Subject: tracked robot chassis for inspection crews

Hello,

Our crews inspect tunnels, culverts and flooded sites. We need a tracked mobile robot chassis that one person can lift out of a van, then drive by radio from 1.5 km away with two forward cameras. We expect to take 100 a year.

With its antennas off it must lie in a locker 900 mm long, 500 mm wide and 250 mm high. It may weigh 13 kg at most. It carries 5 kg of tools, which clamp to MIL-STD-1913 rail and need 12 V and CAN.

We want 30 km/h on the flat and 8 km on a charge. Rated drive power is 1,200 W at 22.2 V, the voltage of our other lithium packs. Each track should pull 120 N for a few seconds, to get out of a rut. On site it meets 125 mm kerbs, 25 mm stones taken at speed, and slopes of 30 degrees up and 20 degrees down, with the full load on whichever mount the crew has picked.

If the radio drops out at full speed on level ground, it must stop within 20 m without tipping. It must also stay put on the 30 degree slope with no power. Sooner or later it will fall into water, so we ask for IP67, with 1 m of depth.

The target is 5,500 euros each for parts and labour. It will be built by a small sheet-metal and machine shop that can send special work out. There is money for one moulding tool and none for casting dies, and two fitters do all the assembly.

Please tell us what you would propose.

Regards,
Head of field equipment

**Design reasoning**

## What the ground asks of the tracks

I plan for 12.2 kg empty, so 17.2 kg or 170 N laden.

- **Kerb:** a 125 mm edge should meet the track below the front wheel's axis. I put that axis at 156 mm. With a 53.8 mm pitch radius, the track's top stays inside the locker.
- **Slope:** 170 N × sin 30° = 85 N, or 2.3 N m at each sprocket.
- **Rut:** 120 N × 0.0538 m = 6.5 N m.
- **Speed:** 8.33 m/s over 0.338 m a turn is 1,480 rpm.
- **Water:** 9.8 kPa on the belly's 450 × 240 mm flat is 1.06 kN, so three ribs carry it.

## Layout choices

| Choice | Taken | Why the other loses |
|---|---|---|
| Motor place | In the hull, behind the sprocket | In the sprocket it must give 3.6 N m itself, not 0.68. At equal torque per kilogram the 0.4 kg motor grows to 2.1 kg, and a pair breaks the mass limit |
| Sprocket drive | Gears, then a belt | Motors on the sprocket axis need a longer nose. They move 1.05 kg forward by 127 mm, and the centre of mass by 11 mm, which hurts downhill |
| Track | One moulded band | Pinned links mean 80 a robot, 8,000 a year, for two fitters |
| Hull | Welded sheet | Milling starts from a 28 kg block (246 × 547 × 76 mm), which the price cannot bear; die casting needs a die, for which there is no money |
| Wheels | Bogies on sprung arms | Fixed wheels pass a 25 mm stone straight to the tools; a bogie halves the lift at its pin |
| Tool rails | Two of 150 mm, on the rear lid | With a third rail, on the front lid, 5 kg there would lift the tail at about 18° downhill, short of the 20° asked. Another 50 mm on the front of the pair would leave about 21°, too little in hand (both estimates). The cost is a forward mount |

## Reaching a sprocket ahead of the nose

The sprocket axis lies 26 mm ahead of the nose tip, so no straight shaft from the hull reaches it. A 19:57 gear pair turns a cross shaft through the hull's side. A 16:32 toothed belt then runs forward in a closed case between the two sprocket discs. Together they give 6:1.

The motor makes 9.55 / 420 = 0.0227 N m per ampere. At 60 A that is 1.36 N m, or 8.2 N m at the sprocket before losses. I count on 7.5 N m, which is 139 N of track pull. At 30 A I count on 3.6 N m, against 2.3 N m for the slope.

- **Gears:** 1.36 N m / 7.6 mm = 180 N on a tooth 8 mm wide, about 90 MPa in bending before shock. Hardened steel carries it.
- **Belt:** 7.5 N m / 25.5 mm = 295 N on 15 mm of width. Its life needs a test.
- **Sprocket bearings:** 139 N of drive plus 40 N in each run makes about 220 N. The belt's two runs pull the same way with up to 350 N, so each bearing carries about 285 N. A 12 × 24 × 6 bearing is rated near 2.9 kN.

The motors lie end to end across the hull, with about 38 mm between their brakes' screws.

## Wheels that follow stones

Each track has a front bogie with two pairs of road wheels. A rear bogie carries one pair and the idler. The front arm swings about the drive tube and lifts its pin 32 mm; the rear one lifts 30 mm. Each arm has a coil-over shock. The front spring gives 6.3 N/mm and reaches 213 N. Its 2.25 mm wire then sees about 860 MPa, so it is spring steel.

A spring pushes the idler back along a fork. The idler's 17 mm of travel takes up the slack as the arms move.

## One mould, and the rest from stock

| Pieces | Material | Process and what it asks |
|---|---|---|
| Hull, towers, frames, boxes, lids | 5052-H32 | Laser cut and bent; all but the lids welded; hull seats bored after welding |
| Track | Natural rubber on an aramid ply with glass-fibre rods | The one mould; thin slides form the groove between pads |
| Sprocket discs, cases, beams, pulleys | 6061-T6 | Milled; bearing seats open to the cutter |
| Arm plates | 6061-T6 | Laser cut; seats machined in one set-up |
| Shafts | Stainless 303 | Turned; bearing and seal seats ground |
| Gears | 42CrMo4 | Hobbed, hardened, bores ground |
| Pins, axles | 7075-T6 | Turned |
| Wheels, idlers, bushes | Acetal | Turned |
| Springs | Spring steel | Coiled, zinc-flake coated |
| Camera hoods | PA12 | Powder printed, painted to close the pores |
| Gaskets | EPDM foam | Cut flat |

Motors, brakes, controllers, dampers, bearings, seals, belt, pack, radio and cameras are bought.

## Stopping without standing on the nose

A spring-applied brake on each motor holds 0.6 × 6 = 3.6 N m at the sprocket. Closed at speed, both brakes pull 134 N, or 0.8 g laden. I estimate that the tail lifts at about 0.44 g with the load at the rails' front ends; on a rail in the front lid it would be 0.32 g. So when the radio is lost, the controllers slow the tracks at 2.5 m/s², eased in over 0.5 s, and close the brakes only at standstill. That takes 13.9 m plus about 2.1 m for the easing.

Downhill there is less in hand: a 20° slope leaves 9.81 × (0.44 × cos 20° − sin 20°) = 0.7 m/s². So when the control board's tilt sensor shows the nose more than 5° down at steady speed, the controllers hold the tracks to 2 m/s and slow them at 0.4 m/s². A stop then takes 5 m plus 0.5 m for the easing. The board keeps that reading until standstill, since slowing itself looks like a slope to the sensor. The driver must come to an edge slowly, because from 30 km/h this rate takes 87 m. How well the sensor reads on rough ground is to be tested.

## Current and leads

Two 600 W motors at 30 A draw 60 A, within the pack's lasting 80 A. Current runs through a 100 A slow fuse and a 120 A relay to a power board, then to a 60 A controller in each side box. The board also makes 12 V for the tools and radio, and 5 V for the control board.

The controllers' leads pass through a 24 mm grommet inside each box, so none of them runs outside. Camera and radio signal leads have 2.0 mm pitch plugs and the other small leads 2.5 mm, so a drive lead cannot go into a camera socket.

## Closing it, and getting back in

1. Weld the hull, bore its seats, leak-test and coat it.
2. Fit cameras and tail sockets.
3. Build the motor units and drive tubes on the bench. The motor unit enters by the front hatch. The 47.2 mm gear passes the 48 mm hole in the hull's side, so the tube goes in complete.
4. Fit arms, belt drives, bogies and shocks, then the side boxes' controllers and lids.
5. Press the idler in, lay the track on, and add the outer sprocket disc.
6. Fit electronics and pack, then the rear lid and the front lid.

Each lid comes off by itself. The pack is charged in place.

## Check against the brief

| Target | Verdict |
|---|---|
| Locker 900 × 500 × 250 mm | Met: 770 × 421 × 220 mm over the sprocket teeth, antennas off; 784 mm long with the idlers fully back |
| 13 kg, lifted by one person | Not settled: 12.2 kg is planned, without the delay relay and braking resistor; both must be sized and the whole weighed. Hand holds aren't in the model yet and must be added |
| 5 kg of tools, rail, 12 V, CAN | Rails and socket provided; rails laid out for 50 N, shock loads to be tested |
| 1,200 W at 22.2 V | The motors are rated for it, 2 × 600 W, but leave 2 × (22.2 × 30 − 600) = 132 W of heat in a sealed hull; how long they can run so must be worked out |
| 30 km/h | To be tested at 22.2 V. Missed at 20 V, where the motors cannot pass about 28 km/h: that takes a winding above 444 rpm/V, or the buyer must say down to what charge 30 km/h is needed |
| 8 km | To be tested; 222 Wh allows 100 N average, losses included |
| 120 N a track | The drive gives 139 N, but each track carries only 85 N of weight, so it pulls 120 N only where its lugs bite; to be tested, with the track's hold on the teeth. Smooth ground misses it, as 120 / 85 asks a grip of 1.4; the buyer must say whether ruts there count |
| Kerb, stones | To be tested |
| 30° up | Torque suffices; grip to be tested |
| 20° down, any mount | Missed if the stop switch, or the 26 V cut-off with a full pack, closes the brakes on the way down: (134 − 58) N / 17.2 kg = 4.4 m/s², against 0.7 m/s² in hand, can tip the robot. Otherwise to be tested; with 5 kg at the rails' front ends the tail lifts at arctan 0.44 = 24° (estimate), and later with it farther back. A tool that overhangs in front is still to be tested |
| Stop in 20 m | Missed with a full pack, when the 26 V cut-off can close the brakes at once and tip the robot; otherwise 16 m calculated, to be tested. The 4 m left are 0.48 s at full speed, so the radio's time-out must be set shorter |
| Hold on 30° unpowered | The brakes suffice, 3.6 against 2.3 N m; grip to be tested |
| IP67 | To be tested |
| Radio 1.5 km, two cameras | Cameras fitted; radio rated 2 km, to be tested on site |
| 5,500 euros | Not costed; welded sheet, a single mould and bought drives serve it. Parts, and the two fitters' hours for 100 a year, must be reckoned before release |

These limits and open points remain:

- The stop switch, and the controllers' 26 V cut-off, close the brakes at once. From speed that can pitch the robot on to its nose. The switch must call up the controllers' eased stop, with a delay relay feeding the main relay's coil and the brake coils until standstill, and a braking resistor must take what a full pack refuses. Both have to be sized, and together with the hand holds must keep within the 0.8 kg left under the mass limit.
- Heavy tools belong at the tail end of the rails.
- Hard forward drive overcomes the idler's 73 N spring and pushes the idler 3 mm on to its stop. Slack then shows ahead of the first road wheel. If the teeth skip there, the spring must be stiffer.
- The front shocks bottom at about 2.4 g (estimate). The shock from a 25 mm stone at speed has to be worked out, and the front springs changed if it is higher.
- Hull and boxes displace about 10 litres, and tracks and belt cases add to that, so the empty robot may float in deep water. The full volume must be added up, and the buyer asked whether it has to stay on the bottom.

The model that follows has neither the delay relay nor the braking resistor yet, and its stop switch still cuts the power at once. This holds up its release, since the eased stop keeps the robot from going over its nose.

design.py (build123d, millimetres) builds the pieces and their assembly, and ends with product, the parts list, where each made piece names the folder of its shop programs. Its other words: bodies: what moves as one, the first standing still; joins: how the copies of a body hold; joints: a tree, each at 0 in the pose drawn; stops: copies that meet at the end of a range; loops: pins that close a linkage; couples: gears, screws, belts and cables; rolls: how it runs on the floor; springs: their two ends; cables: drawn only; order: each copy with the way it comes from, and how far; show: about six seconds of the product at work; along: threaded on before the wire is fixed; carries: the load of its use; yearly: how many are made in a year; spec: the ratings, loads, sizes and flows of such a product; drives: what moves each axis; tools: tool points with their payload. Part 1 of 3:

FILE: design.py
"""A sealed, tracked carrier with two front-driven tracks on sprung bogies."""

import math

from build123d import *


# Places on the side view are (y, z); the nose points to -y. Across, "a" counts from the middle of the hull
# and "u" from the middle of a track, both outward.


def polar(centre, radius, angle):
    return (centre[0] + radius * math.cos(math.radians(angle)), centre[1] + radius * math.sin(math.radians(angle)))


def heading(a, b):
    return math.degrees(math.atan2(b[1] - a[1], b[0] - a[0]))


def less(a, b):
    return (a[0] - b[0], a[1] - b[1])


def ring_of(radius, count, start=0):
    return [polar((0, 0), radius, start + 360 * k / count) for k in range(count)]


def corners(width, length, centre=(0, 0)):
    return [(centre[0] + i * width / 2, centre[1] + j * length / 2) for i, j in ((-1, -1), (1, -1), (1, 1), (-1, 1))]


# ---- Standard sizes
PITCH = {3: 0.5, 4: 0.7, 6: 1}  # ISO metric coarse
TAP_DRILL = {3: 2.5, 4: 3.3, 6: 5}
CLEAR = {3: 3.4, 4: 4.5, 6: 6.6}
SINK = 2.24  # ISO 10642 head over the thread's diameter
LEAD = 0.4  # lead-in chamfer
SLIP = 0.02  # a locating fit, off the shaft
RUN = 0.16  # a running fit in a polymer bush, off the shaft; pressing the bush in takes half of it
GRIP = 0.08  # a press fit with polymer; each such bush or bearing is also trapped between two faces
PRESS = 0.012  # a bearing over its seat in aluminium
JOURNAL_SLIP, JOURNAL_PRESS = 0.01, 0.008  # a bearing's ring that slides in its place (g6, G6), or a shaft over its bore (k5)
DOWEL, LONG_DOWEL, DOWEL_SUNK = (3, 8), (4, 10), 4.5  # ISO 2338
WHEEL_BEARING, WHEEL_FLANGE = (8, 16, 5), (18, 1.1)  # 688-2RS, and the flange of F688-2RS
SHAFT_BEARING, LIGHT_BEARING = (12, 24, 6), (12, 21, 5)  # 6901-2RS, 6801-2RS
SPROCKET_SEAL, TUBE_SEAL = (12, 24, 5), (12, 22, 5)  # DIN 3760
SHAFT_SEAT_D, CASE_SEAT_D = SHAFT_BEARING[1] - PRESS, SHAFT_BEARING[1] + JOURNAL_SLIP
KEYS = {10: (3, 1.8, 1.4), 15: (5, 3, 2.3)}  # DIN 6885 by shaft: width, depth in the shaft and in the hub
KEY_LENGTH = 10

# ---- Hull
HULL_A, WALL = 123, 3
INSIDE_A = HULL_A - WALL
BELLY_Z, DECK_Z, SKIN = 96, 172, 1.5
FLOOR_Z = BELLY_Z + SKIN
NOSE = [(-247, DECK_Z), (-305, 137), (-250, BELLY_Z)]
TAIL = [(200, BELLY_Z), (242, 138), (192, DECK_Z)]  # the tail's facets
HULL_LINE = NOSE + TAIL
BEND_R = 2
NOSE_SLOPE, TAIL_SLOPE = heading(NOSE[1], NOSE[0]), heading(TAIL[2], TAIL[1])
TOWER_R, TOWER_FOOT, TOWER_ROOTS, TOWER_T = 14, 46, (167, 146), 5  # the flanks run down to the first root; over the tail, to the second
WALL_RIB_YS, WALL_RIB_W = (-166, 188), (6, 16)  # ribs under the towers
RIB_YS, RIB_A, RIB_H = (-92, 0, 140), (70, 113), (12, 3)  # ribs that carry the belly under water
FRAME_T = 4  # frame, foam gaskets and their limiters under the lids
LID_T, GASKET_T, GASKET_SET, GASKET_W, LIMITER_D = 2.5, 3, 2, 12, 5
LID_Z = DECK_Z + GASKET_SET
LID_A, LID_FRONT, LID_REAR = 114, -237, 158
SEAM_Y, SEAM_A, SEAM_GAP, LID_CUT = -92, 68, 2, 17
LID_SCREW_PITCH = 85  # lid screws
RAIL_LENGTH, RAIL_HEIGHT = 150, 11.2  # MIL-STD-1913 keeps 9.32 free under the top
RAIL_WIDTH, RAIL_NECK, RAIL_SLOT, RAIL_SLOT_DEPTH, RAIL_PITCH = 21.2, 15.6, 5.23, 3, 10.01  # MIL-STD-1913
RAIL_GROOVE, RAIL_FOOT = 7, 1.8
RAIL_SLOTS = [(k - 6) * RAIL_PITCH for k in range(13)]
RAIL_HOLES = [RAIL_SLOTS[k] for k in (0, 6, 12)]
SIDE_RAILS = [(-59, 61), (59, 61)]  # a load farther forward would lift the tail too soon downhill
PORT_X, PORT_Y, LENS_Y, LENS_Z = 30, -264, -277, 166
PAD_W, PAD_L, PAD_T, BARREL_D, BARREL_L = 27, 29, 2.4, 19, 15
WINDOW_D, WINDOW_T, CAMERA_D, CAMERA_L = 15, 2, 12, 10  # the cameras behind the windows
PORT_HOLE, PORT_SCREW_X, PORT_SCREW_Y = (13, 19), 10.5, 1
PORT_SCREW_D, PORT_PILOT_D, PORT_POCKET_D = 2.4, 1.7, 5.4  # for the hoods' screws
PORT_GASKET_T, PORT_GASKET_SET, PORT_LAND = 1.5, 1, (15.5, 22)  # foam round a land that bears on the nose
PANEL_SEAL_T, PANEL_SEAL_SET = 1, 0.8  # flat seals under sockets, switch and vent
ANTENNA_X, ANTENNA_Y, ANTENNA_TOP, SMA_D = 108, 178, 333, 6.35  # SMA, 1/4-36
TAIL_FITTINGS = {"Stop switch": (-72, 16), "Charge socket": (-24, 16), "Payload socket": (24, 16), "Vent": (72, 12)}  # x and thread

# ---- Side boxes
BOX_A, BOX_Y, BOX_LENGTH, BOX_TOP = 199, 60, 168, 134
BOX_WIDTH = BOX_A - HULL_A
BOX_LID_Z = BOX_TOP + GASKET_SET
CABLE_HOLE, CABLE_HOLE_D = (2, 114), 24
POST_A, POST_YS, POST_T, POST_W, POST_TOP = 149, (0, 120), 6, 14, 185
POST_SCREWS, POST_THREAD = (-3.7, 3.7), (3, 7)
POST_Z = BOX_LID_Z + LID_T
BRACKET_Z, BRACKET_T, BRACKET_L, BRACKET_H, BRACKET_TIP = 164, 6, 32, 19, 10
BRACKET_HOLES, BRACKET_THREAD = (4.5, 14.5), (3, 6)
SKID_T, SKID_L = 5, 14

# ---- Running gear
TRACK_A = 172.5
BAND_U, BAND_T, LUG_U, LUG_D, LUG_OUT, LINKS = 29, 3, 37.5, 7, 2.2, 40
TREAD = 6.5  # from the band's middle to the face of a pad
PAD_LENGTH, PAD_GAP, PAD_EDGE, PAD_BEVEL = 31, 2.5, 28, 2.2
GUIDE_U, GUIDE_H, GUIDE_T, GUIDE_L, GUIDE_SHIFT = 10.5, 10, (6, 4), (19, 12), 10.5  # horns; thick and long at root and tip
CORD_U, CORD_T, ROD_D, ROD_BARE = 27.5, 0.8, 4, 1  # the cord ply, and a cross rod in each lug, held by its bare ends in the mould
KNUCKLE_SEAMS, KNUCKLE_SEAM = (-22, -10, 10, 22), (1, 0.4)  # between the eyes of each knuckle: where, and how wide and deep
FIRST_LUG = -7  # from where the band meets the ground
WHEEL_D, IDLER_D = 38, 98
WHEEL_U, WHEEL_W = 17, 10
WHEEL_Z, IDLER_Z = TREAD + BAND_T / 2 + WHEEL_D / 2, TREAD + BAND_T / 2 + IDLER_D / 2
ROAD_WHEELS = [(-221, WHEEL_Z), (-89, WHEEL_Z), (180, WHEEL_Z)]
IDLER, SPROCKET, REAR_ROLLER = (318, IDLER_Z), (-331, 156), (180, 185.5)
SPROCKET_R, SPROCKET_TIP, SPROCKET_TEETH, SPROCKET_T, SPOKES = 53.8, 64, 16, 4, 16
SPROCKET_U, SPROCKET_FLANK, LUG_PLAY = BAND_U + 1, 30, 0.4
RIM_R, RIM_T = SPROCKET_R - BAND_T / 2, 2  # the rim on each disc that carries the band
ON_WHEEL = WHEEL_D / 2 + BAND_T / 2
TRACK_LOOP = [(ROAD_WHEELS[0], ON_WHEEL), (IDLER, IDLER_D / 2 + BAND_T / 2), (REAR_ROLLER, ON_WHEEL), (SPROCKET, SPROCKET_R)]
FRONT_ROLLER_Y = -166
ROLLER_U, ROLLER_W = -10, 17.5
BEAM_T, BEAM_WEB, BOSS_R, PIN_BOSS_R, BOSS_STEP = 18, 10, 11, 9.5, 0.5  # bogie beams, at their bosses and between them
PIN_D, PIN_SPIGOT, PIN_BUSH_D = 10, 7, 13  # their pins and bushes
ARM_U, ARM_T, ARM_END_R, ARM_KNEE = 19, 4, 8, (64, 9)  # the front arm's knee: along the arm, and behind it
WEB_BACK, WEB_L, WEB_T, WEB_SCREWS, WEB_THREAD = 7, 62, 6, (-21, 21), (3, 7)
FRONT_PIN = ((ROAD_WHEELS[0][0] + ROAD_WHEELS[1][0]) / 2, WHEEL_Z + 4)
# The track's pull on the idler runs through the rear bogie's pin and close by the arm's pivot, so it turns neither
REAR_PIVOT, REAR_KNEE, REAR_PIN = (162, 112), (200, 83), (252, 77)
PIVOT_D, PIVOT_BUSH_D, PIVOT_PILOT = 12, 15, 16
STOP_R, STOP_SLOT, REAR_STOP_WAY = 20, PIN_D + 0.2, 80  # the bogies' stops
FRONT_ROCK, REAR_ROCK = (-24, 8), (-24, 10)
SHOCK_U, SHOCK_LENGTH, FRONT_STROKE, REAR_STROKE, EYE_D, EYE_W = 15.5, 112, 25, 16, 8, 6
EYE_OUTSIDE, EYE_SEAT_D, EYE_BUSH_PLAY = 13, 10, 0.05  # each eye swings on a polymer bush, ISO 3547 8 x 10 x 6
DAMPER_END, SEAT_T, ROD_THREAD = 54, 3, (4, 7)
FRONT_SHOCK_LEAN, REAR_SHOCK_LEAN = 1, 24
SPRING_D, SPRING_TOP, SPRING_L = 17, 23.5, 66
# Outside diameter, wire, active coils, free and fitted length
FRONT_SPRING = (SPRING_D, 2.25, 13, 75, SPRING_L)  # 6.3 N/mm, 56 to 213 N
REAR_SPRING = (SPRING_D, 2, 13, 69, SPRING_L)  # 3.7 N/mm, 11 to 71 N
IDLER_SPRING = (10.5, 1.4, 29, 96, 58)  # 1.8 N/mm, 73 to 43 N, which is 40 to 23 N in the track
TAKE_UP = (-3, 14)  # the idler's travel takes up 26 mm of track; both arms at their stops free 23
CARRIER_NOSE, CARRIER_TAIL, CARRIER_WAIST, CARRIER_H, SLIDE_PLAY = 17, 13, 26, 34, 0.15  # the block that carries the idler in the rear beam's fork
PRONG, FORK_SEAT, FORK_END_T, FORK_THREAD = 7, 10, 5, (3, 8)
GUIDE_ROD_D, GUIDE_ROD_L, GUIDE_ROD_SUNK = 6, 90, 6

# ---- Drive: 19:57 spur gears in the hull, then a 16:32 HTD 5M belt between the sprocket discs
MODULE, PINION_TEETH, GEAR_TEETH, BACKLASH = 0.8, 19, 57, 0.08
GEAR_CENTRES = MODULE * (PINION_TEETH + GEAR_TEETH) / 2
BELT_PITCH, BELT_TEETH, BELT_W, BELT_BACK, BELT_CORD = 5, 65, 15, 1.7, 0.57
SMALL_TEETH, LARGE_TEETH, PULLEY_W = 16, 32, 16
GROOVE, BELT_TOOTH = (1.6, 0.56, 0.48), (1.49, 0.57, 0.43)  # HTD 5M: radius, its centre under the land, radius at the land
SMALL_R, LARGE_R = (n * BELT_PITCH / math.tau for n in (SMALL_TEETH, LARGE_TEETH))
BELT_CENTRES, CASE_SLOPE = 99, 12
JOCKEY_AT, JOCKEY_D, THROW = (36, 16.3), 26, 1.5  # the roller on the belt's back; its eccentric gives or takes 1 mm of belt
CROSS = polar(SPROCKET, BELT_CENTRES, -CASE_SLOPE)
MOTOR = polar(CROSS, GEAR_CENTRES, -CASE_SLOPE)
JOCKEY, JOCKEY_SCREW = (polar(polar(CROSS, JOCKEY_AT[0] + x, 180 - CASE_SLOPE), JOCKEY_AT[1], 90 - CASE_SLOPE) for x in (0, THROW))
CASE_U, CASE_FLOOR, CASE_WALL, CASE_ROOM, CASE_SEAT_T, EAR_R = 16, 2, 2, (19.5, 28.5), 5.5, 4.2
CASE_BOSS_D, CASE_HOLE_D, LIP_D, NOSE_D = 30, 16, 21, 19
TUBE_D, TUBE_PILOT, TUBE_PILOT_L, TUBE_FLANGE, TUBE_FLANGE_T, ARM_BUSH_D = 36, 48, 7, 70, 4.5, 39
TUBE_SCREWS, TUBE_DOWEL = [polar((0, 0), 28, way) for way in (60, 140, -140, -60)], (-28, 0)
TUBE_END_SCREWS, TUBE_END_DOWELS, KEEPER_SCREWS = ring_of(14, 6, 30), ring_of(14, 2), ring_of(15.2, 3)
FLANGE_RING, FLANGE_GROOVE = (64, 1.5), (2.1, 1.15)  # an O-ring's bore and cord; its groove's width and depth
END_RING, END_GROOVE = (33, 1), (1.4, 0.75)
SEAT_D, SEAT_L, PULLEY_BORE = 10, 12, 15
HUB_LEAD = 0.2  # the sprocket hub's small chamfer leaves it a land on the shaft's shoulder
GEARBOX_FLOOR, GEARBOX_H, PINION_ROOM = 3, 24, 20.5
TUBE_IN = HULL_A - TUBE_PILOT_L
TUBE_SUNK, LIP_T, FLOAT = 2, 1, 0.5
TUBE_OUT = TRACK_A - CASE_U + TUBE_SUNK
OUTER_BEARING_A = TUBE_OUT - TUBE_SEAL[2] - FLOAT - LIGHT_BEARING[2]
GEAR_W, GEAR_A = 8, TUBE_IN - SEAT_L
MOTOR_A = INSIDE_A - GEARBOX_H
MOTOR_D, MOTOR_L, MOTOR_SHAFT, MOTOR_PILOT, MOTOR_FLAT = 50, 60, 8, 20, 0.5
MOTOR_SCREWS = ring_of(15, 4, 45)
BRAKE_D, BRAKE_L, BRAKE_DISC, BRAKE_HUB, BRAKE_SCREWS = 48, 14, (32, 3), (14, 6), ring_of(20.5, 3, 60)
PINION_A, PINION_HUB, PINION_W = MOTOR_A + 2.5, (13, 5), 9
SET_SCREWS = {0: MOTOR_FLAT, 90: 0}  # round the pinion from the flat, and how deep the tip lies
HUB_FLANGE, HUB_FLANGE_T, CAP_D, CAP_T, CAP_ROOM = 44, 2.5, 22, 4, 22.3
CAP_U = SPROCKET_U + SPROCKET_T
HUB_U = CAP_U - SEAT_L
FLANGE_D, FLANGE_T = 28, 1

# ---- Inside the hull: centres (x, y), sizes and fixing holes
BATTERY_AT, BATTERY = (0, 89), (172, 66, 56)
FOAM_T, FOAM_SET, STRAP_X, STRAP_W, STRAP_FOOT = 3, 2, 55, 20, 13
STRAP_STUDS = corners(2 * STRAP_X, BATTERY[1] + 19)
CONTROL_AT, CONTROL_BOARD, POWER_AT, POWER_BOARD, BOARD_T, SPACER_L = (0, -136), (100, 56), (0, -44), (124, 64), 1.6, 15
CONTROL_HOLES, POWER_HOLES = (corners(width - 9, length - 9) for width, length in (CONTROL_BOARD, POWER_BOARD))
CONTROL_PLUGS = {"power": (0, 21), "radio": (26, 21), "left drive": (39, 8), "right drive": (-39, 8), "left camera": (20, -21), "right camera": (-20, -21)}
POWER_PLUGS = {"plus": (11, 22), "minus": (-11, 22), "left drive": (40, 22), "right drive": (-40, 22), "control": (0, -25), "radio": (42, -25), "payload": (24, -25)}
XT60_PITCH = 7.2
RADIO_AT, RADIO = (0, 169), (84, 50, 20)
RELAY_AT, RELAY = (12, 22), (40, 28, 36)
FUSE_AT, FUSE = (-56, 22), (44, 24, 22)
CONTROLLER_AT, CONTROLLER = (40, 0), (60, 44, 24)  # in the side box: out from the hull's side, back from its middle
FOOT_T, FOOT_L, FOOT_HOLE, STUD_FLANGE = 2.5, 10, 4.8, (4.5, 0.8)  # the studs are ISO 13918 PT
BOARD_Z = FLOOR_Z + STUD_FLANGE[1] + SPACER_L
SADDLE, SADDLE_WALL, SADDLES = (29, 15, 8), 1.5, [(-50, 113), (58, 150)]  # cable saddles on each side wall


def feet(size):
    """Fixing holes in the two feet of a bought unit."""
    return [(s * (size[0] + FOOT_L) / 2, 0) for s in (-1, 1)]


FLOOR_STUDS = [(c[0] + x, c[1] + y) for c, holes in ((CONTROL_AT, CONTROL_HOLES), (POWER_AT, POWER_HOLES), (BATTERY_AT, STRAP_STUDS), (RADIO_AT, feet(RADIO)), (RELAY_AT, feet(RELAY)), (FUSE_AT, feet(FUSE))) for x, y in holes]
BOX_STUDS = [(CONTROLLER_AT[0], CONTROLLER_AT[1] + x) for x, _ in feet(CONTROLLER)]


# ---- Outlines that several pieces share
def tangents(loop):
    """For circles (centre, radius) taken anticlockwise: the outward direction of the straight that leaves each.
    A circle with a negative radius presses on the band from outside."""
    return [heading(a, b) - math.degrees(math.acos((r - q) / math.dist(a, b))) for (a, r), (b, q) in zip(loop, loop[1:] + loop[:1])]


def bend(before, after, radius):
    return (after - before) % 360 - 360 * (radius < 0)


def wrap(loop, grow=0):
    """The face inside a band drawn taut round the circles."""
    ways, edges = tangents(loop), []
    for k, (centre, radius) in enumerate(loop):
        (after, next_radius), turn = loop[(k + 1) % len(loop)], bend(ways[k - 1], ways[k], radius)
        edges.append(Edge.make_three_point_arc(*(polar(centre, radius + grow, ways[k] - turn * f) for f in (1, 0.5, 0))))
        edges.append(Edge.make_line(polar(centre, radius + grow, ways[k]), polar(after, next_radius + grow, ways[k])))
    return Face(Wire(edges))


def stations(loop, count, first=0):
    """Evenly spaced places along that band, each with its outward direction."""
    ways, runs = tangents(loop), []
    for k, (centre, radius) in enumerate(loop):
        after, next_radius = loop[(k + 1) % len(loop)]
        start, turn = polar(centre, radius, ways[k]), bend(ways[k], ways[(k + 1) % len(loop)], next_radius)
        runs += [(math.dist(start, polar(after, next_radius, ways[k])), start, 0, ways[k]), (math.radians(turn) * next_radius, after, next_radius, ways[k])]
    length, found = sum(run[0] for run in runs), []
    for k in range(count):
        s = (first + k * length / count) % length
        for run, point, radius, way in runs:
            if s <= run:
                way += math.degrees(s / radius) if radius else 0
                found.append((polar(point, radius, way) if radius else polar(point, s, way + 90), way))
                break
            s -= run
    return found


def inset(points, by, closed=True):
    """A line of straights moved to its left, which is inward if it runs anticlockwise."""
    moved = []
    for k, point in enumerate(points):
        before = heading(points[k - 1], point) if k or closed else heading(point, points[1])
        after = heading(point, points[(k + 1) % len(points)]) if k + 1 < len(points) or closed else before
        half = ((after - before + 180) % 360 - 180) / 2
        moved.append(polar(point, by / math.cos(math.radians(half)), before + half + 90))
    return moved


def rounded(points, radius):
    with BuildSketch() as outline:
        Polygon(*points, align=None)
        fillet(outline.vertices(), radius)
    return outline.sketch


def blended(faces, radius):
    """The faces as one outline, with that radius in its inside corners."""
    with BuildSketch() as outline:
        add(faces)
        wire = outline.face().outer_wire()
        way = lambda edge, v: edge.tangent_at(float((edge @ 1 - v.center()).length < 1e-4))
        meeting = lambda v: [way(e, v) for e in wire.edges() if min((e @ t - v.center()).length for t in (0, 1)) < 1e-4]
        fillet([v for v in wire.vertices() if Vector.cross(*meeting(v)).length > 0.02], radius)
    return outline.sketch


def disc(centre, radius):
    return Face(Wire(Edge.make_circle(radius, Plane((*centre, 0)))))


def folded(points, thickness):
    """The section of a bent sheet whose right-hand face follows the points."""
    other = inset(points, thickness, closed=False)
    with BuildSketch() as section:
        Polygon(*points, *other[::-1], align=None)
        for k in range(1, len(points) - 1):
            left = (heading(points[k], points[k + 1]) - heading(points[k - 1], points[k])) % 360 < 180
            for point, outside in ((points[k], left), (other[k], not left)):
                fillet(section.vertices().sort_by_distance((*point, 0))[0], BEND_R + thickness * outside)
    return section.sketch


def stepped(steps, inside=False):
    """(radius, z) along steps of (diameter, length), with a lead-in on every corner that stands out."""
    line, z, sign = [], 0, 1 if inside else -1
    for k, (d, length) in enumerate(steps):
        drops = [1e3 if not 0 <= n < len(steps) else sign * (steps[n][0] - d) / 2 for n in (k - 1, k + 1)]
        start, end = (min(LEAD, length / 4) if drop > 2 * LEAD else 0 for drop in drops)
        line += [(d / 2 + sign * start, z)] + [(d / 2, z + start)] * bool(start) + [(d / 2, z + length - end)] * bool(end) + [(d / 2 + sign * end, z + length)]
        z += length
    return line


def half_section(steps, bores=()):
    length = sum(step[1] for step in steps)
    with BuildSketch(Plane.XZ) as section:
        Polygon(*stepped(steps), *(stepped(bores, inside=True)[::-1] if bores else [(0, length), (0, 0)]), align=None)
    return section.sketch


def drill_depth(size, depth):
    return depth + 2 * PITCH[size]


def tapped(size, depth):
    """A blind thread with the drilled room under it, going down from z = 0."""
    with BuildPart() as hole:
        Cylinder(size / 2, depth, align=HANG)
        Cylinder(TAP_DRILL[size] / 2, drill_depth(size, depth), align=HANG)
    return hole.part


def dowel_hole(d, depth=DOWEL_SUNK + 0.5, spare=1):
    """A blind reamed hole with the drilled room under it, going down from z = 0."""
    with BuildPart() as hole:
        Cylinder(d / 2, depth, align=HANG)
        Cylinder(round(d) / 2 - 0.1, depth + spare, align=HANG)
    return hole.part


def lead_in(d, size=LEAD):
    """The chamfer in the mouth of a seat, going down from z = 0."""
    with BuildPart() as cone:
        Cone(d / 2, d / 2 + size, size, align=HANG)
    return cone.part


def ring_groove(o_ring, groove):
    """The groove of an O-ring in a face, going down from z = 0."""
    with BuildPart() as room:
        with BuildSketch():
            Circle((sum(o_ring) + groove[0]) / 2)
            Circle((sum(o_ring) - groove[0]) / 2, mode=Mode.SUBTRACT)
        extrude(amount=-groove[1])
    return room.part


def keyseat(shaft, z):
    width, depth, _ = KEYS[shaft]
    with BuildPart() as seat:
        with BuildSketch(Plane.YZ.offset(shaft / 2 - depth)):
            with Locations((0, z)):
                SlotOverall(KEY_LENGTH, width, rotation=90)
        extrude(amount=width)
    return seat.part


def keyway(shaft):
    width, _, depth = KEYS[shaft]
    with BuildSketch() as way:
        Rectangle(shaft / 2 + depth, width, align=(Align.MIN, Align.CENTER))
    return way.sketch


def gear_outline(teeth):
    """Involute teeth of 20 degrees, the first on +X."""
    pitch = MODULE * teeth / 2
    base, root, tip = pitch * math.cos(math.radians(20)), pitch - 1.25 * MODULE, pitch + MODULE
    involute = lambda r: math.degrees(math.tan(a := math.acos(min(base / r, 1))) - a)
    half = lambda r: 90 / teeth - math.degrees(BACKLASH / 2 / pitch) + involute(pitch) - involute(r)
    foot = max(base, root)
    flank, edges = (foot, (foot + tip) / 2, tip), []
    for k in range(teeth):
        at = lambda r, side, tooth=k: polar((0, 0), r, 360 * tooth / teeth + side * half(r))
        edges += [Edge.make_three_point_arc(*(at(r, side) for r in flank)) for side in (-1, 1)]
        edges += [Edge.make_line(at(tip, -1), at(tip, 1)), Edge.make_line(at(root, 1), at(root, -1, k + 1))]
        edges += [Edge.make_line(at(root, side), at(foot, side)) for side in (-1, 1) if foot > root]
    return Face(Wire(edges))


STAND, HANG = (Align.CENTER, Align.CENTER, Align.MIN), (Align.CENTER, Align.CENTER, Align.MAX)
UNDERSIDE = Plane((0, 0, 0), z_dir=(0, 0, -1))
TOP_RUN = tangents(TRACK_LOOP)[2]
FRONT_ROLLER = (FRONT_ROLLER_Y, REAR_ROLLER[1] + (REAR_ROLLER[0] - FRONT_ROLLER_Y) / math.tan(math.radians(TOP_RUN)))
FRONT_EYE = polar(FRONT_ROLLER, SHOCK_LENGTH, FRONT_SHOCK_LEAN - 90)
REAR_EYE = polar(REAR_ROLLER, SHOCK_LENGTH, REAR_SHOCK_LEAN - 90)
FRONT_STOP = polar(FRONT_PIN, STOP_R, heading(FRONT_PIN, CROSS))
REAR_STOP = polar(REAR_PIN, STOP_R, REAR_STOP_WAY)
TRACK_STATIONS = stations(TRACK_LOOP, 2 * LINKS, FIRST_LUG)  # lugs and pads in turn
BELT_LOOP = [(CROSS, SMALL_R), (JOCKEY, BELT_CORD - BELT_BACK - JOCKEY_D / 2), (SPROCKET, LARGE_R)]


def seated(places, centre, radius):
    """The direction of the middle one of the places that lie on that wheel."""
    on = sorted(way for point, way in places if abs(math.dist(point, centre) - radius) < 1e-6)
    return on[len(on) // 2]


SPROCKET_TURN = seated(TRACK_STATIONS[::2], SPROCKET, SPROCKET_R)
BELT_SHIFT = math.radians(SPROCKET_TURN - seated(stations(BELT_LOOP, BELT_TEETH), SPROCKET, LARGE_R)) * LARGE_R
BELT_STATIONS = stations(BELT_LOOP, BELT_TEETH, BELT_SHIFT)
CROSS_TURN = seated(BELT_STATIONS, CROSS, SMALL_R)
MOTOR_TURN = -CASE_SLOPE - (CROSS_TURN + CASE_SLOPE) * GEAR_TEETH / PINION_TEETH


def facet(x, y, line, slope):
    """The plane of an upper facet of nose or tail, at that place on it."""
    return Plane((x, y, line[1] + (y - line[0]) * math.tan(math.radians(slope))), (1, 0, 0), (0, *polar((0, 0), 1, slope + 90)))


PORTS = [facet(s * PORT_X, PORT_Y, NOSE[0], NOSE_SLOPE) for s in (-1, 1)]
FITTINGS = {name: facet(x, (TAIL[1][0] + TAIL[2][0]) / 2, TAIL[2], TAIL_SLOPE) for name, (x, _) in TAIL_FITTINGS.items()}
PORT_SCREWS = [(s * PORT_SCREW_X, PORT_SCREW_Y) for s in (-1, 1)]


# ---- Hull
def make_belly():
    with BuildPart() as belly:
        extrude(Plane.YZ * folded(HULL_LINE, SKIN), amount=INSIDE_A, both=True)
        with BuildSketch(*PORTS):
            RectangleRounded(*PORT_HOLE, 4)
            with Locations(*PORT_SCREWS):
                Circle(PORT_PILOT_D / 2)
        extrude(amount=-SKIN, mode=Mode.SUBTRACT)
        for name, plane in FITTINGS.items():
            with Locations(plane):
                Hole(TAIL_FITTINGS[name][1] / 2 + 0.1, SKIN + 1)
    return belly.part


def make_floor_rib():
    with BuildPart() as rib:
        with BuildSketch():
            Polygon(*both_sides([(RIB_A[1], 0), (RIB_A[1], RIB_H[1]), (RIB_A[0], RIB_H[0])]), align=None)
        extrude(amount=FRAME_T)
    return rib.part


def make_wall_rib():
    height = DECK_Z - FRAME_T - FLOOR_Z
    with BuildPart() as rib:
        with BuildSketch():
            Polygon((0, 0), (WALL_RIB_W[0], 0), (WALL_RIB_W[1], height), (0, height), align=None)
        extrude(amount=FRAME_T / 2, both=True)
    return rib.part


def tower(top, front_root, rear_root):
    return wrap([((top[0] - TOWER_FOOT, front_root), 2), ((top[0] + TOWER_FOOT, rear_root), 2), (top, TOWER_R)])


def hull_side_outline():
    with BuildSketch() as outline:
        Polygon(*HULL_LINE, align=None)
        add([tower(top, TOWER_ROOTS[0], root) for top, root in zip((FRONT_ROLLER, REAR_ROLLER), TOWER_ROOTS)])
        fillet([outline.vertices().sort_by_distance((*p, 0))[0] for p in HULL_LINE[1:-1]], BEND_R + SKIN)
    return outline.sketch


def about_cross(point):
    """A place on the drive tube's flange, in the side view."""
    return polar(CROSS, math.hypot(*point), heading((0, 0), point) - CASE_SLOPE)


SIDE_SEATS = [(CROSS, TUBE_PILOT), (REAR_PIVOT, PIVOT_PILOT), (FRONT_ROLLER, LIGHT_BEARING[0]), (REAR_ROLLER, LIGHT_BEARING[0])]


def make_hull_side():
    with BuildPart() as side:
        extrude(hull_side_outline(), amount=WALL, dir=(0, 0, 1))
        for centre, d in SIDE_SEATS + [(CABLE_HOLE, CABLE_HOLE_D), (about_cross(TUBE_DOWEL), LONG_DOWEL[0] + SLIP)]:
            with Locations(centre):
                Hole(d / 2)
        for centre, d in SIDE_SEATS:
            with Locations(centre), Locations(UNDERSIDE, Plane.XY.offset(WALL)):
                add(lead_in(d), mode=Mode.SUBTRACT)
        with Locations(*map(about_cross, TUBE_SCREWS)):
            Hole(CLEAR[4] / 2)
    return side.part


def tower_plate(top, root):
    """Doubles a tower above the deck; drawn about the roller's axle."""
    with BuildPart() as plate:
        extrude(Pos(-top[0], -top[1]) * tower(top, root, root), amount=TOWER_T, dir=(0, 0, 1))
        split(bisect_by=Plane((0, DECK_Z - top[1], 0), z_dir=(0, 1, 0)))
        with Locations((0, 0, TOWER_T)):
            CounterSinkHole(CLEAR[6] / 2, 6 * SINK / 2, counter_sink_angle=90)
    return plate.part


def make_front_tower():
    return tower_plate(FRONT_ROLLER, TOWER_ROOTS[0])


def make_rear_tower():
    return tower_plate(REAR_ROLLER, TOWER_ROOTS[1])


def both_sides(points):
    return points + [(-x, y) for x, y in points[::-1]]


CRANK = LID_A - SEAM_A
FRONT_LID = both_sides([(LID_A - LID_CUT, LID_FRONT), (LID_A, LID_FRONT + LID_CUT), (LID_A, SEAM_Y + CRANK - 16), (LID_A - 13, SEAM_Y + CRANK - 16), (SEAM_A + 1, SEAM_Y - SEAM_GAP)])
REAR_LID = both_sides([(SEAM_A, SEAM_Y), (LID_A, SEAM_Y + CRANK), (LID_A, LID_REAR - LID_CUT), (LID_A - LID_CUT, LID_REAR)])
FRONT_BAY = both_sides([(LID_A - LID_CUT, LID_FRONT), (LID_A, LID_FRONT + LID_CUT), (LID_A, SEAM_Y - SEAM_GAP)])
BOX_LID = corners(BOX_WIDTH - 2, BOX_LENGTH, (BOX_WIDTH / 2 + 1, 0))


def screws_round(bay):
    """Lid screws along the middle of the gasket: one at each corner, and evenly between."""
    line, found = inset(bay, GASKET_W / 2), []
    for a, b in zip(line, line[1:] + line[:1]):
        count = math.ceil(math.dist(a, b) / LID_SCREW_PITCH)
        found += [polar(a, math.dist(a, b) * k / count, heading(a, b)) for k in range(count)]
    return found


def opening(bay):
    return rounded(inset(bay, GASKET_W), 5)


FRAME_ENDS = (inset(HULL_LINE, SKIN, False)[0][0], inset(HULL_LINE, SKIN, False)[-1][0])
ANTENNAS = [(s * ANTENNA_X, ANTENNA_Y) for s in (-1, 1)]
REAR_RAIL_HOLES = [(x, y + k) for x, y in SIDE_RAILS for k in RAIL_HOLES]
POST_HOLES = [(POST_A + POST_T / 2 - HULL_A, y - BOX_Y + k) for y in POST_YS for k in POST_SCREWS]


def make_deck_frame():
    with BuildPart() as frame:
        with BuildSketch():
            with Locations((0, sum(FRAME_ENDS) / 2)):
                Rectangle(2 * INSIDE_A, FRAME_ENDS[1] - FRAME_ENDS[0])
        extrude(amount=FRAME_T)
        for bay in (FRONT_BAY, REAR_LID):
            extrude(opening(bay), amount=FRAME_T, mode=Mode.SUBTRACT)
        with Locations(*screws_round(FRONT_BAY), *screws_round(REAR_LID)):
            Hole(1.5)
        with Locations(*ANTENNAS):
            Hole(3.25)
    return frame.part


def lid(outline, bay, holes=(), hole_d=0):
    with BuildPart() as plate:
        extrude(rounded(outline, 3), amount=LID_T)
        with Locations(*[(x, y, LID_T) for x, y in screws_round(bay)]):
            CounterSinkHole(CLEAR[3] / 2, 3 * SINK / 2, counter_sink_angle=90)
        if holes:
            with Locations(*holes):
                Hole(hole_d / 2)
    return plate.part


def gasket(outline, bay):
    with BuildPart() as sheet:
        extrude(rounded(outline, 3), amount=GASKET_T)
        extrude(opening(bay), amount=GASKET_T, mode=Mode.SUBTRACT)
        with Locations(*screws_round(bay)):
            Hole(LIMITER_D / 2)
    return sheet.part


def make_front_lid():
    return lid(FRONT_LID, FRONT_BAY)


def make_rear_lid():
    return lid(REAR_LID, REAR_LID, REAR_RAIL_HOLES, CLEAR[4])


def make_front_gasket():
    return gasket(FRONT_LID, FRONT_BAY)


def make_rear_gasket():
    return gasket(REAR_LID, REAR_LID)


DOVETAIL = (RAIL_WIDTH - RAIL_NECK) / 2
RAIL_SECTION = both_sides([(RAIL_WIDTH / 2, 0), (RAIL_WIDTH / 2, RAIL_FOOT), (RAIL_NECK / 2, RAIL_FOOT), (RAIL_NECK / 2, RAIL_HEIGHT - 2 * DOVETAIL - 0.5), (RAIL_WIDTH / 2, RAIL_HEIGHT - DOVETAIL - 0.5), (RAIL_WIDTH / 2, RAIL_HEIGHT - DOVETAIL), (RAIL_NECK / 2, RAIL_HEIGHT), (RAIL_GROOVE / 2, RAIL_HEIGHT), (RAIL_GROOVE / 2, RAIL_HEIGHT - RAIL_SLOT_DEPTH)])


def make_rail():
    with BuildPart() as rail:
        with BuildSketch(Plane.XZ):
            Polygon(*RAIL_SECTION, align=None)
        extrude(amount=RAIL_LENGTH / 2, both=True)
        with Locations(*[(0, y, RAIL_HEIGHT) for y in RAIL_SLOTS]):
            Box(RAIL_WIDTH + 2, RAIL_SLOT, RAIL_SLOT_DEPTH, align=HANG, mode=Mode.SUBTRACT)
        with Locations(*[(0, y) for y in RAIL_HOLES]):
            Hole(2)
    return rail.part


HOOD_SEAT = PORTS[1].offset(PORT_GASKET_SET)
LENS = Plane(HOOD_SEAT.to_local_coords(Vector(PORT_X, LENS_Y, LENS_Z)), (1, 0, 0), (0, *polar((0, 0), 1, -NOSE_SLOPE)))  # z runs into the barrel


def make_port_hood():
    with BuildPart() as hood:
        with BuildSketch(LENS):
            Circle(BARREL_D / 2)
        extrude(amount=BARREL_L)
        with Locations(LENS.offset(BARREL_L)):
            Sphere(BARREL_D / 2, rotation=(0, 0, 180))
        split(bisect_by=Plane.XY.offset(PAD_T / 2))
        with BuildSketch():
            RectangleRounded(PAD_W, PAD_L, 2)
        extrude(amount=PAD_T)
        with BuildSketch():
            RectangleRounded(*PORT_LAND, 4)
        extrude(amount=-PORT_GASKET_SET)
        with BuildSketch(Plane.YZ):  # cheeks
            Polygon((-12, PAD_T), (11, PAD_T), (4, 7), (-3, 7), align=None)
        extrude(amount=PAD_W / 2 - 0.5, both=True)
        with BuildSketch(LENS.offset(-6)):
            Circle(WINDOW_D / 2 + 0.1)
        extrude(amount=6.5 + WINDOW_T, mode=Mode.SUBTRACT)
        with BuildSketch(LENS):
            Circle(CAMERA_D / 2 + 0.1)
        extrude(amount=BARREL_L + 4, mode=Mode.SUBTRACT)
        with Locations(*[(x, y, PAD_T + BARREL_D) for x, y in PORT_SCREWS]):
            CounterBoreHole(PORT_SCREW_D / 2, PORT_POCKET_D / 2, BARREL_D)
    return hood.part


def make_port_gasket():
    with BuildPart() as sheet:
        with BuildSketch():
            RectangleRounded(PAD_W, PAD_L, 2)
            RectangleRounded(*PORT_LAND, 4, mode=Mode.SUBTRACT)
            with Locations(*PORT_SCREWS):
                Circle(PORT_SCREW_D / 2, mode=Mode.SUBTRACT)
        extrude(amount=PORT_GASKET_T)
    return sheet.part


# ---- Side boxes: x runs out from the hull's side, y from the middle of the box
BOX_LINE = corners(BOX_WIDTH, BOX_LENGTH, (BOX_WIDTH / 2, 0))


def box_inside():
    with BuildSketch() as outline:
        Polygon(*inset(BOX_LINE, SKIN, closed=False), align=None)
        fillet(outline.vertices().group_by(Axis.X)[-1], BEND_R)
    return outline.sketch


def make_box_wall():
    with BuildPart() as wall:
        extrude(folded(BOX_LINE, SKIN), amount=BOX_TOP - BELLY_Z, dir=(0, 0, 1))
    return wall.part


def make_box_floor():
    with BuildPart() as floor:
        extrude(box_inside(), amount=SKIN)
    return floor.part


def make_box_rim():
    with BuildPart() as rim:
        extrude(box_inside(), amount=FRAME_T)
        extrude(opening(BOX_LID), amount=FRAME_T, mode=Mode.SUBTRACT)
        with Locations(*screws_round(BOX_LID)):
            Hole(1.5)
    return rim.part


def make_box_lid():
    return lid(BOX_LID, BOX_LID, POST_HOLES, CLEAR[3])


def make_box_gasket():
    return gasket(BOX_LID, BOX_LID)


POST_H = POST_TOP - POST_Z


def post_outline():
    with BuildSketch() as outline:
        Rectangle(POST_W, POST_H, align=(Align.CENTER, Align.MIN))
        fillet(outline.vertices().group_by(Axis.Y)[-1], 4)
    return outline.sketch


def make_post():
    with BuildPart() as post:
        extrude(post_outline(), amount=POST_T)
        with Locations(*[(0, BRACKET_Z - POST_Z + h) for h in BRACKET_HOLES]):
            Hole(CLEAR[3] / 2)
        with Locations(*[Plane((x, 0, POST_T / 2), z_dir=(0, -1, 0)) for x in POST_SCREWS]):
            add(tapped(*POST_THREAD), mode=Mode.SUBTRACT)
    return post.part


BRACKET_TIP_Z = BRACKET_H + 2 - BRACKET_TIP / 2


def bracket_outline():
    top = BRACKET_H + 2
    with BuildSketch() as outline:
        Polygon((0, 0), (11, 0), (21, top - BRACKET_TIP), (BRACKET_L, top - BRACKET_TIP), (BRACKET_L, top), (17, top), (12, BRACKET_H), (0, BRACKET_H), align=None)
        fillet(outline.vertices().filter_by_position(Axis.X, 1, BRACKET_L - 1), 4)
        with Locations((12.5, 11.5)):
            SlotOverall(9, 6, rotation=80, mode=Mode.SUBTRACT)
    return outline.sketch


def make_bracket():
    with BuildPart() as bracket:
        extrude(bracket_outline(), amount=BRACKET_T)
        with Locations(*[Plane((0, h, BRACKET_T / 2), z_dir=(-1, 0, 0)) for h in BRACKET_HOLES], Plane((BRACKET_L, BRACKET_TIP_Z, BRACKET_T / 2), z_dir=(1, 0, 0))):
            add(tapped(*BRACKET_THREAD), mode=Mode.SUBTRACT)
    return bracket.part


def make_skid():
    """Caps a bracket's tip. The top run is kept taut, and its horns pass 9 mm above."""
    with BuildPart() as skid:
        with BuildSketch():
            SlotOverall(SKID_L, BRACKET_TIP + 2)
        extrude(amount=SKID_T)
        with Locations((0, 0, SKID_T)):
            CounterSinkHole(CLEAR[3] / 2, 3 * SINK / 2, counter_sink_angle=90)
    return skid.part


# ---- Battery holder
CRADLE_LINE = [(-BATTERY[0] / 2 - SKIN - 0.5, 22), (-BATTERY[0] / 2 - SKIN - 0.5, 0), (BATTERY[0] / 2 + SKIN + 0.5, 0), (BATTERY[0] / 2 + SKIN + 0.5, 22)]
STRAP_Y, STRAP_H = BATTERY[1] / 2 + 0.5, 2 * FOAM_SET + BATTERY[2]
STRAP_LINE = [(-STRAP_Y - SKIN - STRAP_FOOT, 0), (-STRAP_Y, 0), (-STRAP_Y, STRAP_H), (STRAP_Y, STRAP_H), (STRAP_Y, 0), (STRAP_Y + SKIN + STRAP_FOOT, 0)]
CRADLE_W, CRADLE_HOLE = 2 * STRAP_LINE[-1][0], STUD_FLANGE[0] + 0.7


def make_cradle():
    with BuildPart() as cradle:
        extrude(Plane.XZ * folded(CRADLE_LINE, SKIN), amount=CRADLE_W / 2, both=True)
        with Locations(*STRAP_STUDS):
            Hole(CRADLE_HOLE / 2)
    return cradle.part


def make_strap():
    with BuildPart() as strap:
        extrude(Plane.YZ * folded(STRAP_LINE, SKIN), amount=STRAP_W / 2, both=True)
        with Locations(*[(0, y, SKIN) for _, y in STRAP_STUDS[1:3]]):
            Hole(2, SKIN)
    return strap.part


def make_foam_pad():
    with BuildPart() as pad:
        Box(STRAP_W, BATTERY[1] - 6, FOAM_T, align=STAND)
    return pad.part


def board(size, holes):
    with BuildPart() as bare:
        with BuildSketch():
            RectangleRounded(*size, 3)
            with Locations(*holes):
                Circle(1.6, mode=Mode.SUBTRACT)
        extrude(amount=BOARD_T)
    return bare.part


def make_control_board():
    return board(CONTROL_BOARD, CONTROL_HOLES)


def make_power_board():
    return board(POWER_BOARD, POWER_HOLES)


# ---- Track: x and y lie in the side view, z runs across
def frames(places):
    """y points out of the loop."""
    return [Location((*point, 0), way - 90) for point, way in places]


def horn_places(way):
    # The guide horns on one side of the middle; the two rows are staggered for the mould
    return frames(stations(TRACK_LOOP, 2 * LINKS, FIRST_LUG + way * GUIDE_SHIFT)[1::2])


HORN_ROOT, HORN_TIP = 0.5 - BAND_T / 2, -BAND_T / 2 - GUIDE_H


def horn_outline():
    with BuildSketch() as outline:
        Polygon(*both_sides([(GUIDE_L[1] / 2, HORN_TIP), (GUIDE_L[0] / 2, HORN_ROOT)]), align=None)
    return outline.sketch


def horn(way):
    """Its face toward the wheel slopes, to lead the wheel past."""
    with BuildPart() as part:
        with BuildSketch(Plane.YZ):
            Polygon(*[(y, way * (GUIDE_U + t)) for y, t in ((HORN_ROOT, 0), (HORN_ROOT, GUIDE_T[0]), (HORN_TIP, GUIDE_T[1]), (HORN_TIP, 0))][::way], align=None)
        extrude(amount=GUIDE_L[0], both=True)
        extrude(horn_outline(), amount=BAND_U, both=True, mode=Mode.INTERSECT)
    return part.part


LUGS = [polar(point, LUG_OUT, way) for point, way in TRACK_STATIONS[::2]]


def make_cord_ply():
    """The track's carcass: the cord runs over the wheels, and the rods carry its pull to the sprocket's teeth."""
    with BuildPart() as ply:
        extrude(wrap(TRACK_LOOP, CORD_T / 2), amount=CORD_U, both=True)
        extrude(wrap(TRACK_LOOP, -CORD_T / 2), amount=CORD_U, both=True, mode=Mode.SUBTRACT)
        with Locations(*LUGS):
            Cylinder(ROD_D / 2, 2 * LUG_U)
    return ply.part


def track_outside():
    # The 40 shoes are one endless band of 80 Shore A rubber. It is cured round; band and mould are drawn as it runs
    with BuildPart() as shoe:  # a pair of pads, bevelled all round
        with BuildSketch(Plane.XZ.offset(-TREAD + PAD_BEVEL)):
            with Locations((0, (PAD_GAP + PAD_EDGE) / 2)):
                Rectangle(PAD_LENGTH, PAD_EDGE - PAD_GAP)
        extrude(amount=TREAD - PAD_BEVEL + 0.5)
        extrude(shoe.faces().sort_by(Axis.Y)[-1], amount=PAD_BEVEL, taper=50)
        mirror(about=Plane.XY)
    with BuildPart() as knuckle:  # between the shoes; the sprockets drive its ends
        with BuildSketch(Plane.XZ):
            Rectangle(LUG_D / 2, 2 * (LUG_U - ROD_BARE), align=(Align.MIN, Align.CENTER))
            with Locations(*[(LUG_D / 2, u) for u in KNUCKLE_SEAMS]):
                Polygon((0, -KNUCKLE_SEAM[0] / 2), (0, KNUCKLE_SEAM[0] / 2), (-KNUCKLE_SEAM[1], 0), align=None, mode=Mode.SUBTRACT)
        revolve()
    with BuildPart() as track:
        with BuildSketch():
            add(wrap(TRACK_LOOP, BAND_T / 2))
            add(wrap(TRACK_LOOP, -BAND_T / 2), mode=Mode.SUBTRACT)
        extrude(amount=BAND_U, both=True)
        with Locations(*LUGS):
            add(knuckle.part)
        add([pad.moved(frame) for frame in frames(TRACK_STATIONS[1::2]) for pad in shoe.solids()])
        for way in (-1, 1):
            with Locations(*horn_places(way)):
                add(horn(way))
    return track.part


def make_track():
    with BuildPart() as track:
        add(track_outside())
        add(make_cord_ply(), mode=Mode.SUBTRACT)
    return track.part


def sprocket_outline():
    seat, radius = (SPROCKET_R + LUG_OUT + LUG_PLAY, 0), LUG_D / 2 + LUG_PLAY
    flank = polar(seat, radius, 90 + SPROCKET_FLANK)
    with BuildSketch() as gap:
        with Locations(seat):
            Circle(radius)
        Polygon(*[(x, s * y) for s in (1, -1) for x, y in (flank, polar(flank, 12.5, SPROCKET_FLANK))[::-s]], align=None)
    with BuildSketch() as outline:
        Circle(SPROCKET_TIP)
        with PolarLocations(0, SPROCKET_TEETH):
            add(gap.sketch, mode=Mode.SUBTRACT)
    return outline.sketch


def sprocket_windows():
    return [wrap([(polar((0, 0), 26, turn), 2.8), (polar((0, 0), 42.5, turn + 11), 6.2)]) for turn in (360 * k / SPOKES for k in range(SPOKES))]


def make_sprocket_disc():
    """z counts from the middle of the track."""
    with BuildPart() as wheel:
        extrude(Pos(0, 0, SPROCKET_U) * sprocket_outline(), amount=SPROCKET_T, dir=(0, 0, 1))
        extrude(sprocket_windows(), amount=CAP_U, dir=(0, 0, 1), mode=Mode.SUBTRACT)
        for outside, inside, start, end in ((RIM_R, RIM_R - RIM_T, WHEEL_U, SPROCKET_U), (HUB_FLANGE / 2, CAP_ROOM / 2, CAP_U, CAP_U + HUB_FLANGE_T)):
            with BuildSketch(Plane.XY.offset(start)):
                Circle(outside)
                Circle(inside, mode=Mode.SUBTRACT)
            extrude(amount=end - start)
        with Locations((0, 0, HUB_U)):
            Cylinder(NOSE_D / 2, SEAT_L, align=STAND)
        Hole(SEAT_D / 2)
        with Locations(UNDERSIDE.offset(-HUB_U)):
            add(lead_in(SEAT_D, HUB_LEAD), mode=Mode.SUBTRACT)
        extrude(keyway(SEAT_D), amount=CAP_U, mode=Mode.SUBTRACT)
    return wheel.part


CAP_STEPS = [(CAP_D, CAP_T)]


def make_end_cap():
    with BuildPart() as cap:
        revolve(half_section(CAP_STEPS))
        with Locations((0, 0, CAP_T)):
            CounterSinkHole(CLEAR[4] / 2, 4 * SINK / 2, counter_sink_angle=90)
    return cap.part


def shaft(steps, thread, root_thread=None):
    """A turned pin or shaft with a thread in each end."""
    with BuildPart() as part:
        revolve(half_section(steps))
        for end, (size, depth) in ((Plane.XY.offset(sum(step[1] for step in steps)), thread), (UNDERSIDE, root_thread or thread)):
            with Locations(end):
                add(tapped(size, depth), mode=Mode.SUBTRACT)
    return part.part


END_THREAD = (4, 8.5)
SHAFT_U, BEARING_U = CAP_U - 0.5, CASE_U - LIP_T - SHAFT_BEARING[2]

# Both bearings are pressed on the shaft, past the seals' tracks, and float between the lips of the belt case
SPROCKET_SHAFT_END = [
    (SEAT_D - SLIP, SHAFT_U - HUB_U),
    (SPROCKET_SEAL[0] - JOURNAL_SLIP, HUB_U - BEARING_U - SHAFT_BEARING[2]),
    (SHAFT_BEARING[0] + JOURNAL_PRESS, SHAFT_BEARING[2]),
]
SPROCKET_SHAFT_STEPS = [*SPROCKET_SHAFT_END, (PULLEY_BORE - SLIP, 2 * BEARING_U), *SPROCKET_SHAFT_END[::-1]]
HUB_KEY_U = (HUB_U + SHAFT_U) / 2
SPROCKET_KEYS = [(SEAT_D, SHAFT_U - HUB_KEY_U), (PULLEY_BORE, SHAFT_U), (SEAT_D, SHAFT_U + HUB_KEY_U)]


def keyed_shaft(steps, keys):
    with BuildPart() as part:
        add(shaft(steps, END_THREAD))
        add([keyseat(*key) for key in keys], mode=Mode.SUBTRACT)
    return part.part


def make_sprocket_shaft():
    return keyed_shaft(SPROCKET_SHAFT_STEPS, SPROCKET_KEYS)


# The inner bearing is pressed into the tube and slips on the shaft, where the gear clamps it; the outer one is pressed on the shaft and floats in the tube
CROSS_A = GEAR_A + 0.5
PULLEY_SEAT_A = TRACK_A - PULLEY_W / 2 - FLANGE_T
CROSS_STEPS = [
    (SEAT_D - SLIP, SEAT_L - 0.2),
    (SHAFT_BEARING[0] - JOURNAL_SLIP, SHAFT_BEARING[2] - 0.3),
    (14.5, OUTER_BEARING_A - TUBE_IN - SHAFT_BEARING[2]),
    (LIGHT_BEARING[0] + JOURNAL_PRESS, PULLEY_SEAT_A - OUTER_BEARING_A),
    (SEAT_D - SLIP, PULLEY_W + 2 * FLANGE_T - 0.3),
]
CROSS_KEYS = [(SEAT_D, 6), (SEAT_D, TRACK_A - CROSS_A)]


def make_cross_shaft():
    return keyed_shaft(CROSS_STEPS, CROSS_KEYS)


TUBE_L, FLOATING_SEAT = TUBE_OUT - TUBE_IN, LIGHT_BEARING[2] + 2 * FLOAT
TUBE_STEPS = [(TUBE_PILOT - SLIP, TUBE_PILOT_L), (TUBE_FLANGE, TUBE_FLANGE_T), (TUBE_D - RUN, TUBE_OUT - HULL_A - TUBE_FLANGE_T)]
TUBE_BORES = [(SHAFT_SEAT_D, SHAFT_BEARING[2]), (LIP_D - 1, TUBE_L - SHAFT_BEARING[2] - FLOATING_SEAT - TUBE_SEAL[2]), (LIGHT_BEARING[1] + JOURNAL_SLIP, FLOATING_SEAT), TUBE_SEAL[1:]]
KEEPER_THREAD, TUBE_END_THREAD, FLANGE_DOWEL_HOLE = (3, 6), (3, 8), (LONG_DOWEL[0] + SLIP, 3, 0.5)


def make_drive_tube():
    with BuildPart() as tube:
        revolve(half_section(TUBE_STEPS, TUBE_BORES))
        with Locations(UNDERSIDE.offset(-TUBE_PILOT_L)):
            add(ring_groove(FLANGE_RING, FLANGE_GROOVE), mode=Mode.SUBTRACT)
        with Locations(*TUBE_SCREWS):
            Hole(CLEAR[4] / 2)
        with Locations(TUBE_DOWEL), Locations(UNDERSIDE.offset(-TUBE_PILOT_L)):
            add(dowel_hole(*FLANGE_DOWEL_HOLE), mode=Mode.SUBTRACT)
        with Locations(*KEEPER_SCREWS), Locations(UNDERSIDE):
            add(tapped(*KEEPER_THREAD), mode=Mode.SUBTRACT)
        with Locations(*[(x, y, TUBE_L) for x, y in TUBE_END_SCREWS]):
            add(tapped(*TUBE_END_THREAD), mode=Mode.SUBTRACT)
        with Locations(*[(x, y, TUBE_L) for x, y in TUBE_END_DOWELS]):
            add(dowel_hole(DOWEL[0] - SLIP), mode=Mode.SUBTRACT)
    return tube.part


# ---- Gear case and belt case: x runs from the cross shaft to the motor, or to the sprocket
GEARBOX_LOOP, GEARBOX_THREAD = [((0, 0), TUBE_PILOT / 2), ((GEAR_CENTRES, 0), PINION_ROOM)], (4, 9.5)
JOCKEY_ROOM = JOCKEY_D / 2 + THROW + 1
JOCKEY_SEATS = [(JOCKEY_AT[0] + THROW, s * JOCKEY_AT[1]) for s in (-1, 1)]  # one for the robot's left, one for its right
CASE_LOOP = [((0, 0), CASE_ROOM[0]), (JOCKEY_SEATS[0], JOCKEY_ROOM), ((BELT_CENTRES, 0), CASE_ROOM[1]), (JOCKEY_SEATS[1], JOCKEY_ROOM)]
CASE_WELL, COVER_WELL = [((70, 0), 24), CASE_LOOP[2]], CASE_LOOP[1:]
CASE_MIDDLE = ((BELT_CENTRES / 2, 0), 31)
CASE_EARS = [polar(centre, radius + 3, s * way) for (centre, radius), way in ((CASE_LOOP[0], 130), (CASE_MIDDLE, 90), (CASE_LOOP[2], 50)) for s in (-1, 1)]
CASE_DOWELS = [polar(centre, radius + 3, way) for (centre, radius), way in zip(CASE_LOOP[::2], (180, 0))]
CASE_BOSS_H, CASE_SEAT_L, CASE_THREAD = CASE_U - BEARING_U, SHAFT_BEARING[2] + 0.1, (3, 10)
TUBE_SEAT_D, JOCKEY_BOSS_D, JOCKEY_THREAD = TUBE_D - RUN + SLIP, 10, (4, 7.5)
STUB_L, STUB_ROOM = ARM_U + ARM_T - CASE_U + 0.5, 30


def eared(loop, ears):
    return blended([wrap(loop, CASE_WALL), *[disc(ear, EAR_R) for ear in ears]], 3.5)


def gear_room():
    with BuildSketch() as room:
        add([disc(*circle) for circle in GEARBOX_LOOP])
    return room.sketch


def make_gear_case():
    """A cup with the motor on its floor; its mouth lies on the hull's side, centred by the drive tube."""
    with BuildPart() as case:
        extrude(eared(GEARBOX_LOOP, [*TUBE_SCREWS, TUBE_DOWEL]), amount=GEARBOX_H, dir=(0, 0, 1))
        extrude(Pos(0, 0, GEARBOX_FLOOR) * gear_room(), amount=GEARBOX_H, dir=(0, 0, 1), mode=Mode.SUBTRACT)
        with Locations((0, 0, GEARBOX_H)):
            add(lead_in(TUBE_PILOT), mode=Mode.SUBTRACT)
            with Locations(*TUBE_SCREWS):
                add(tapped(*GEARBOX_THREAD), mode=Mode.SUBTRACT)
            with Locations(TUBE_DOWEL):
                add(dowel_hole(LONG_DOWEL[0] - SLIP), mode=Mode.SUBTRACT)
        with Locations((GEAR_CENTRES, 0)):
            Hole(MOTOR_PILOT / 2)
            with Locations(UNDERSIDE):
                add(lead_in(MOTOR_PILOT), mode=Mode.SUBTRACT)
            with Locations(*MOTOR_SCREWS):
                Hole(CLEAR[4] / 2)
    return case.part


def case_half(dowel_d, well):
    """The halves meet on liquid gasket, lined up by two dowels. Each has a bearing inside its lip and a shaft seal outside."""
    with BuildPart() as half:
        extrude(eared(CASE_LOOP, CASE_EARS + CASE_DOWELS), amount=CASE_U, dir=(0, 0, 1))
        extrude(Pos(0, 0, CASE_SEAT_T) * wrap(CASE_LOOP), amount=CASE_U, dir=(0, 0, 1), mode=Mode.SUBTRACT)
        extrude(Pos(0, 0, CASE_FLOOR) * wrap(well, -0.5), amount=CASE_U, dir=(0, 0, 1), mode=Mode.SUBTRACT)
        with Locations((BELT_CENTRES, 0, -SPROCKET_SEAL[2])):
            Cylinder(CASE_BOSS_D / 2, CASE_BOSS_H + SPROCKET_SEAL[2], align=STAND)
        for mouth, d, depth in ((Plane.XY.offset(CASE_BOSS_H), CASE_SEAT_D, CASE_SEAT_L), (UNDERSIDE.offset(SPROCKET_SEAL[2]), *SPROCKET_SEAL[1:])):
            with Locations((BELT_CENTRES, 0)), Locations(mouth):
                CounterBoreHole(LIP_D / 2, d / 2, depth)
                add(lead_in(d), mode=Mode.SUBTRACT)
        with Locations(*[(x, y, CASE_U) for x, y in CASE_DOWELS]):
            add(dowel_hole(dowel_d), mode=Mode.SUBTRACT)
    return half.part
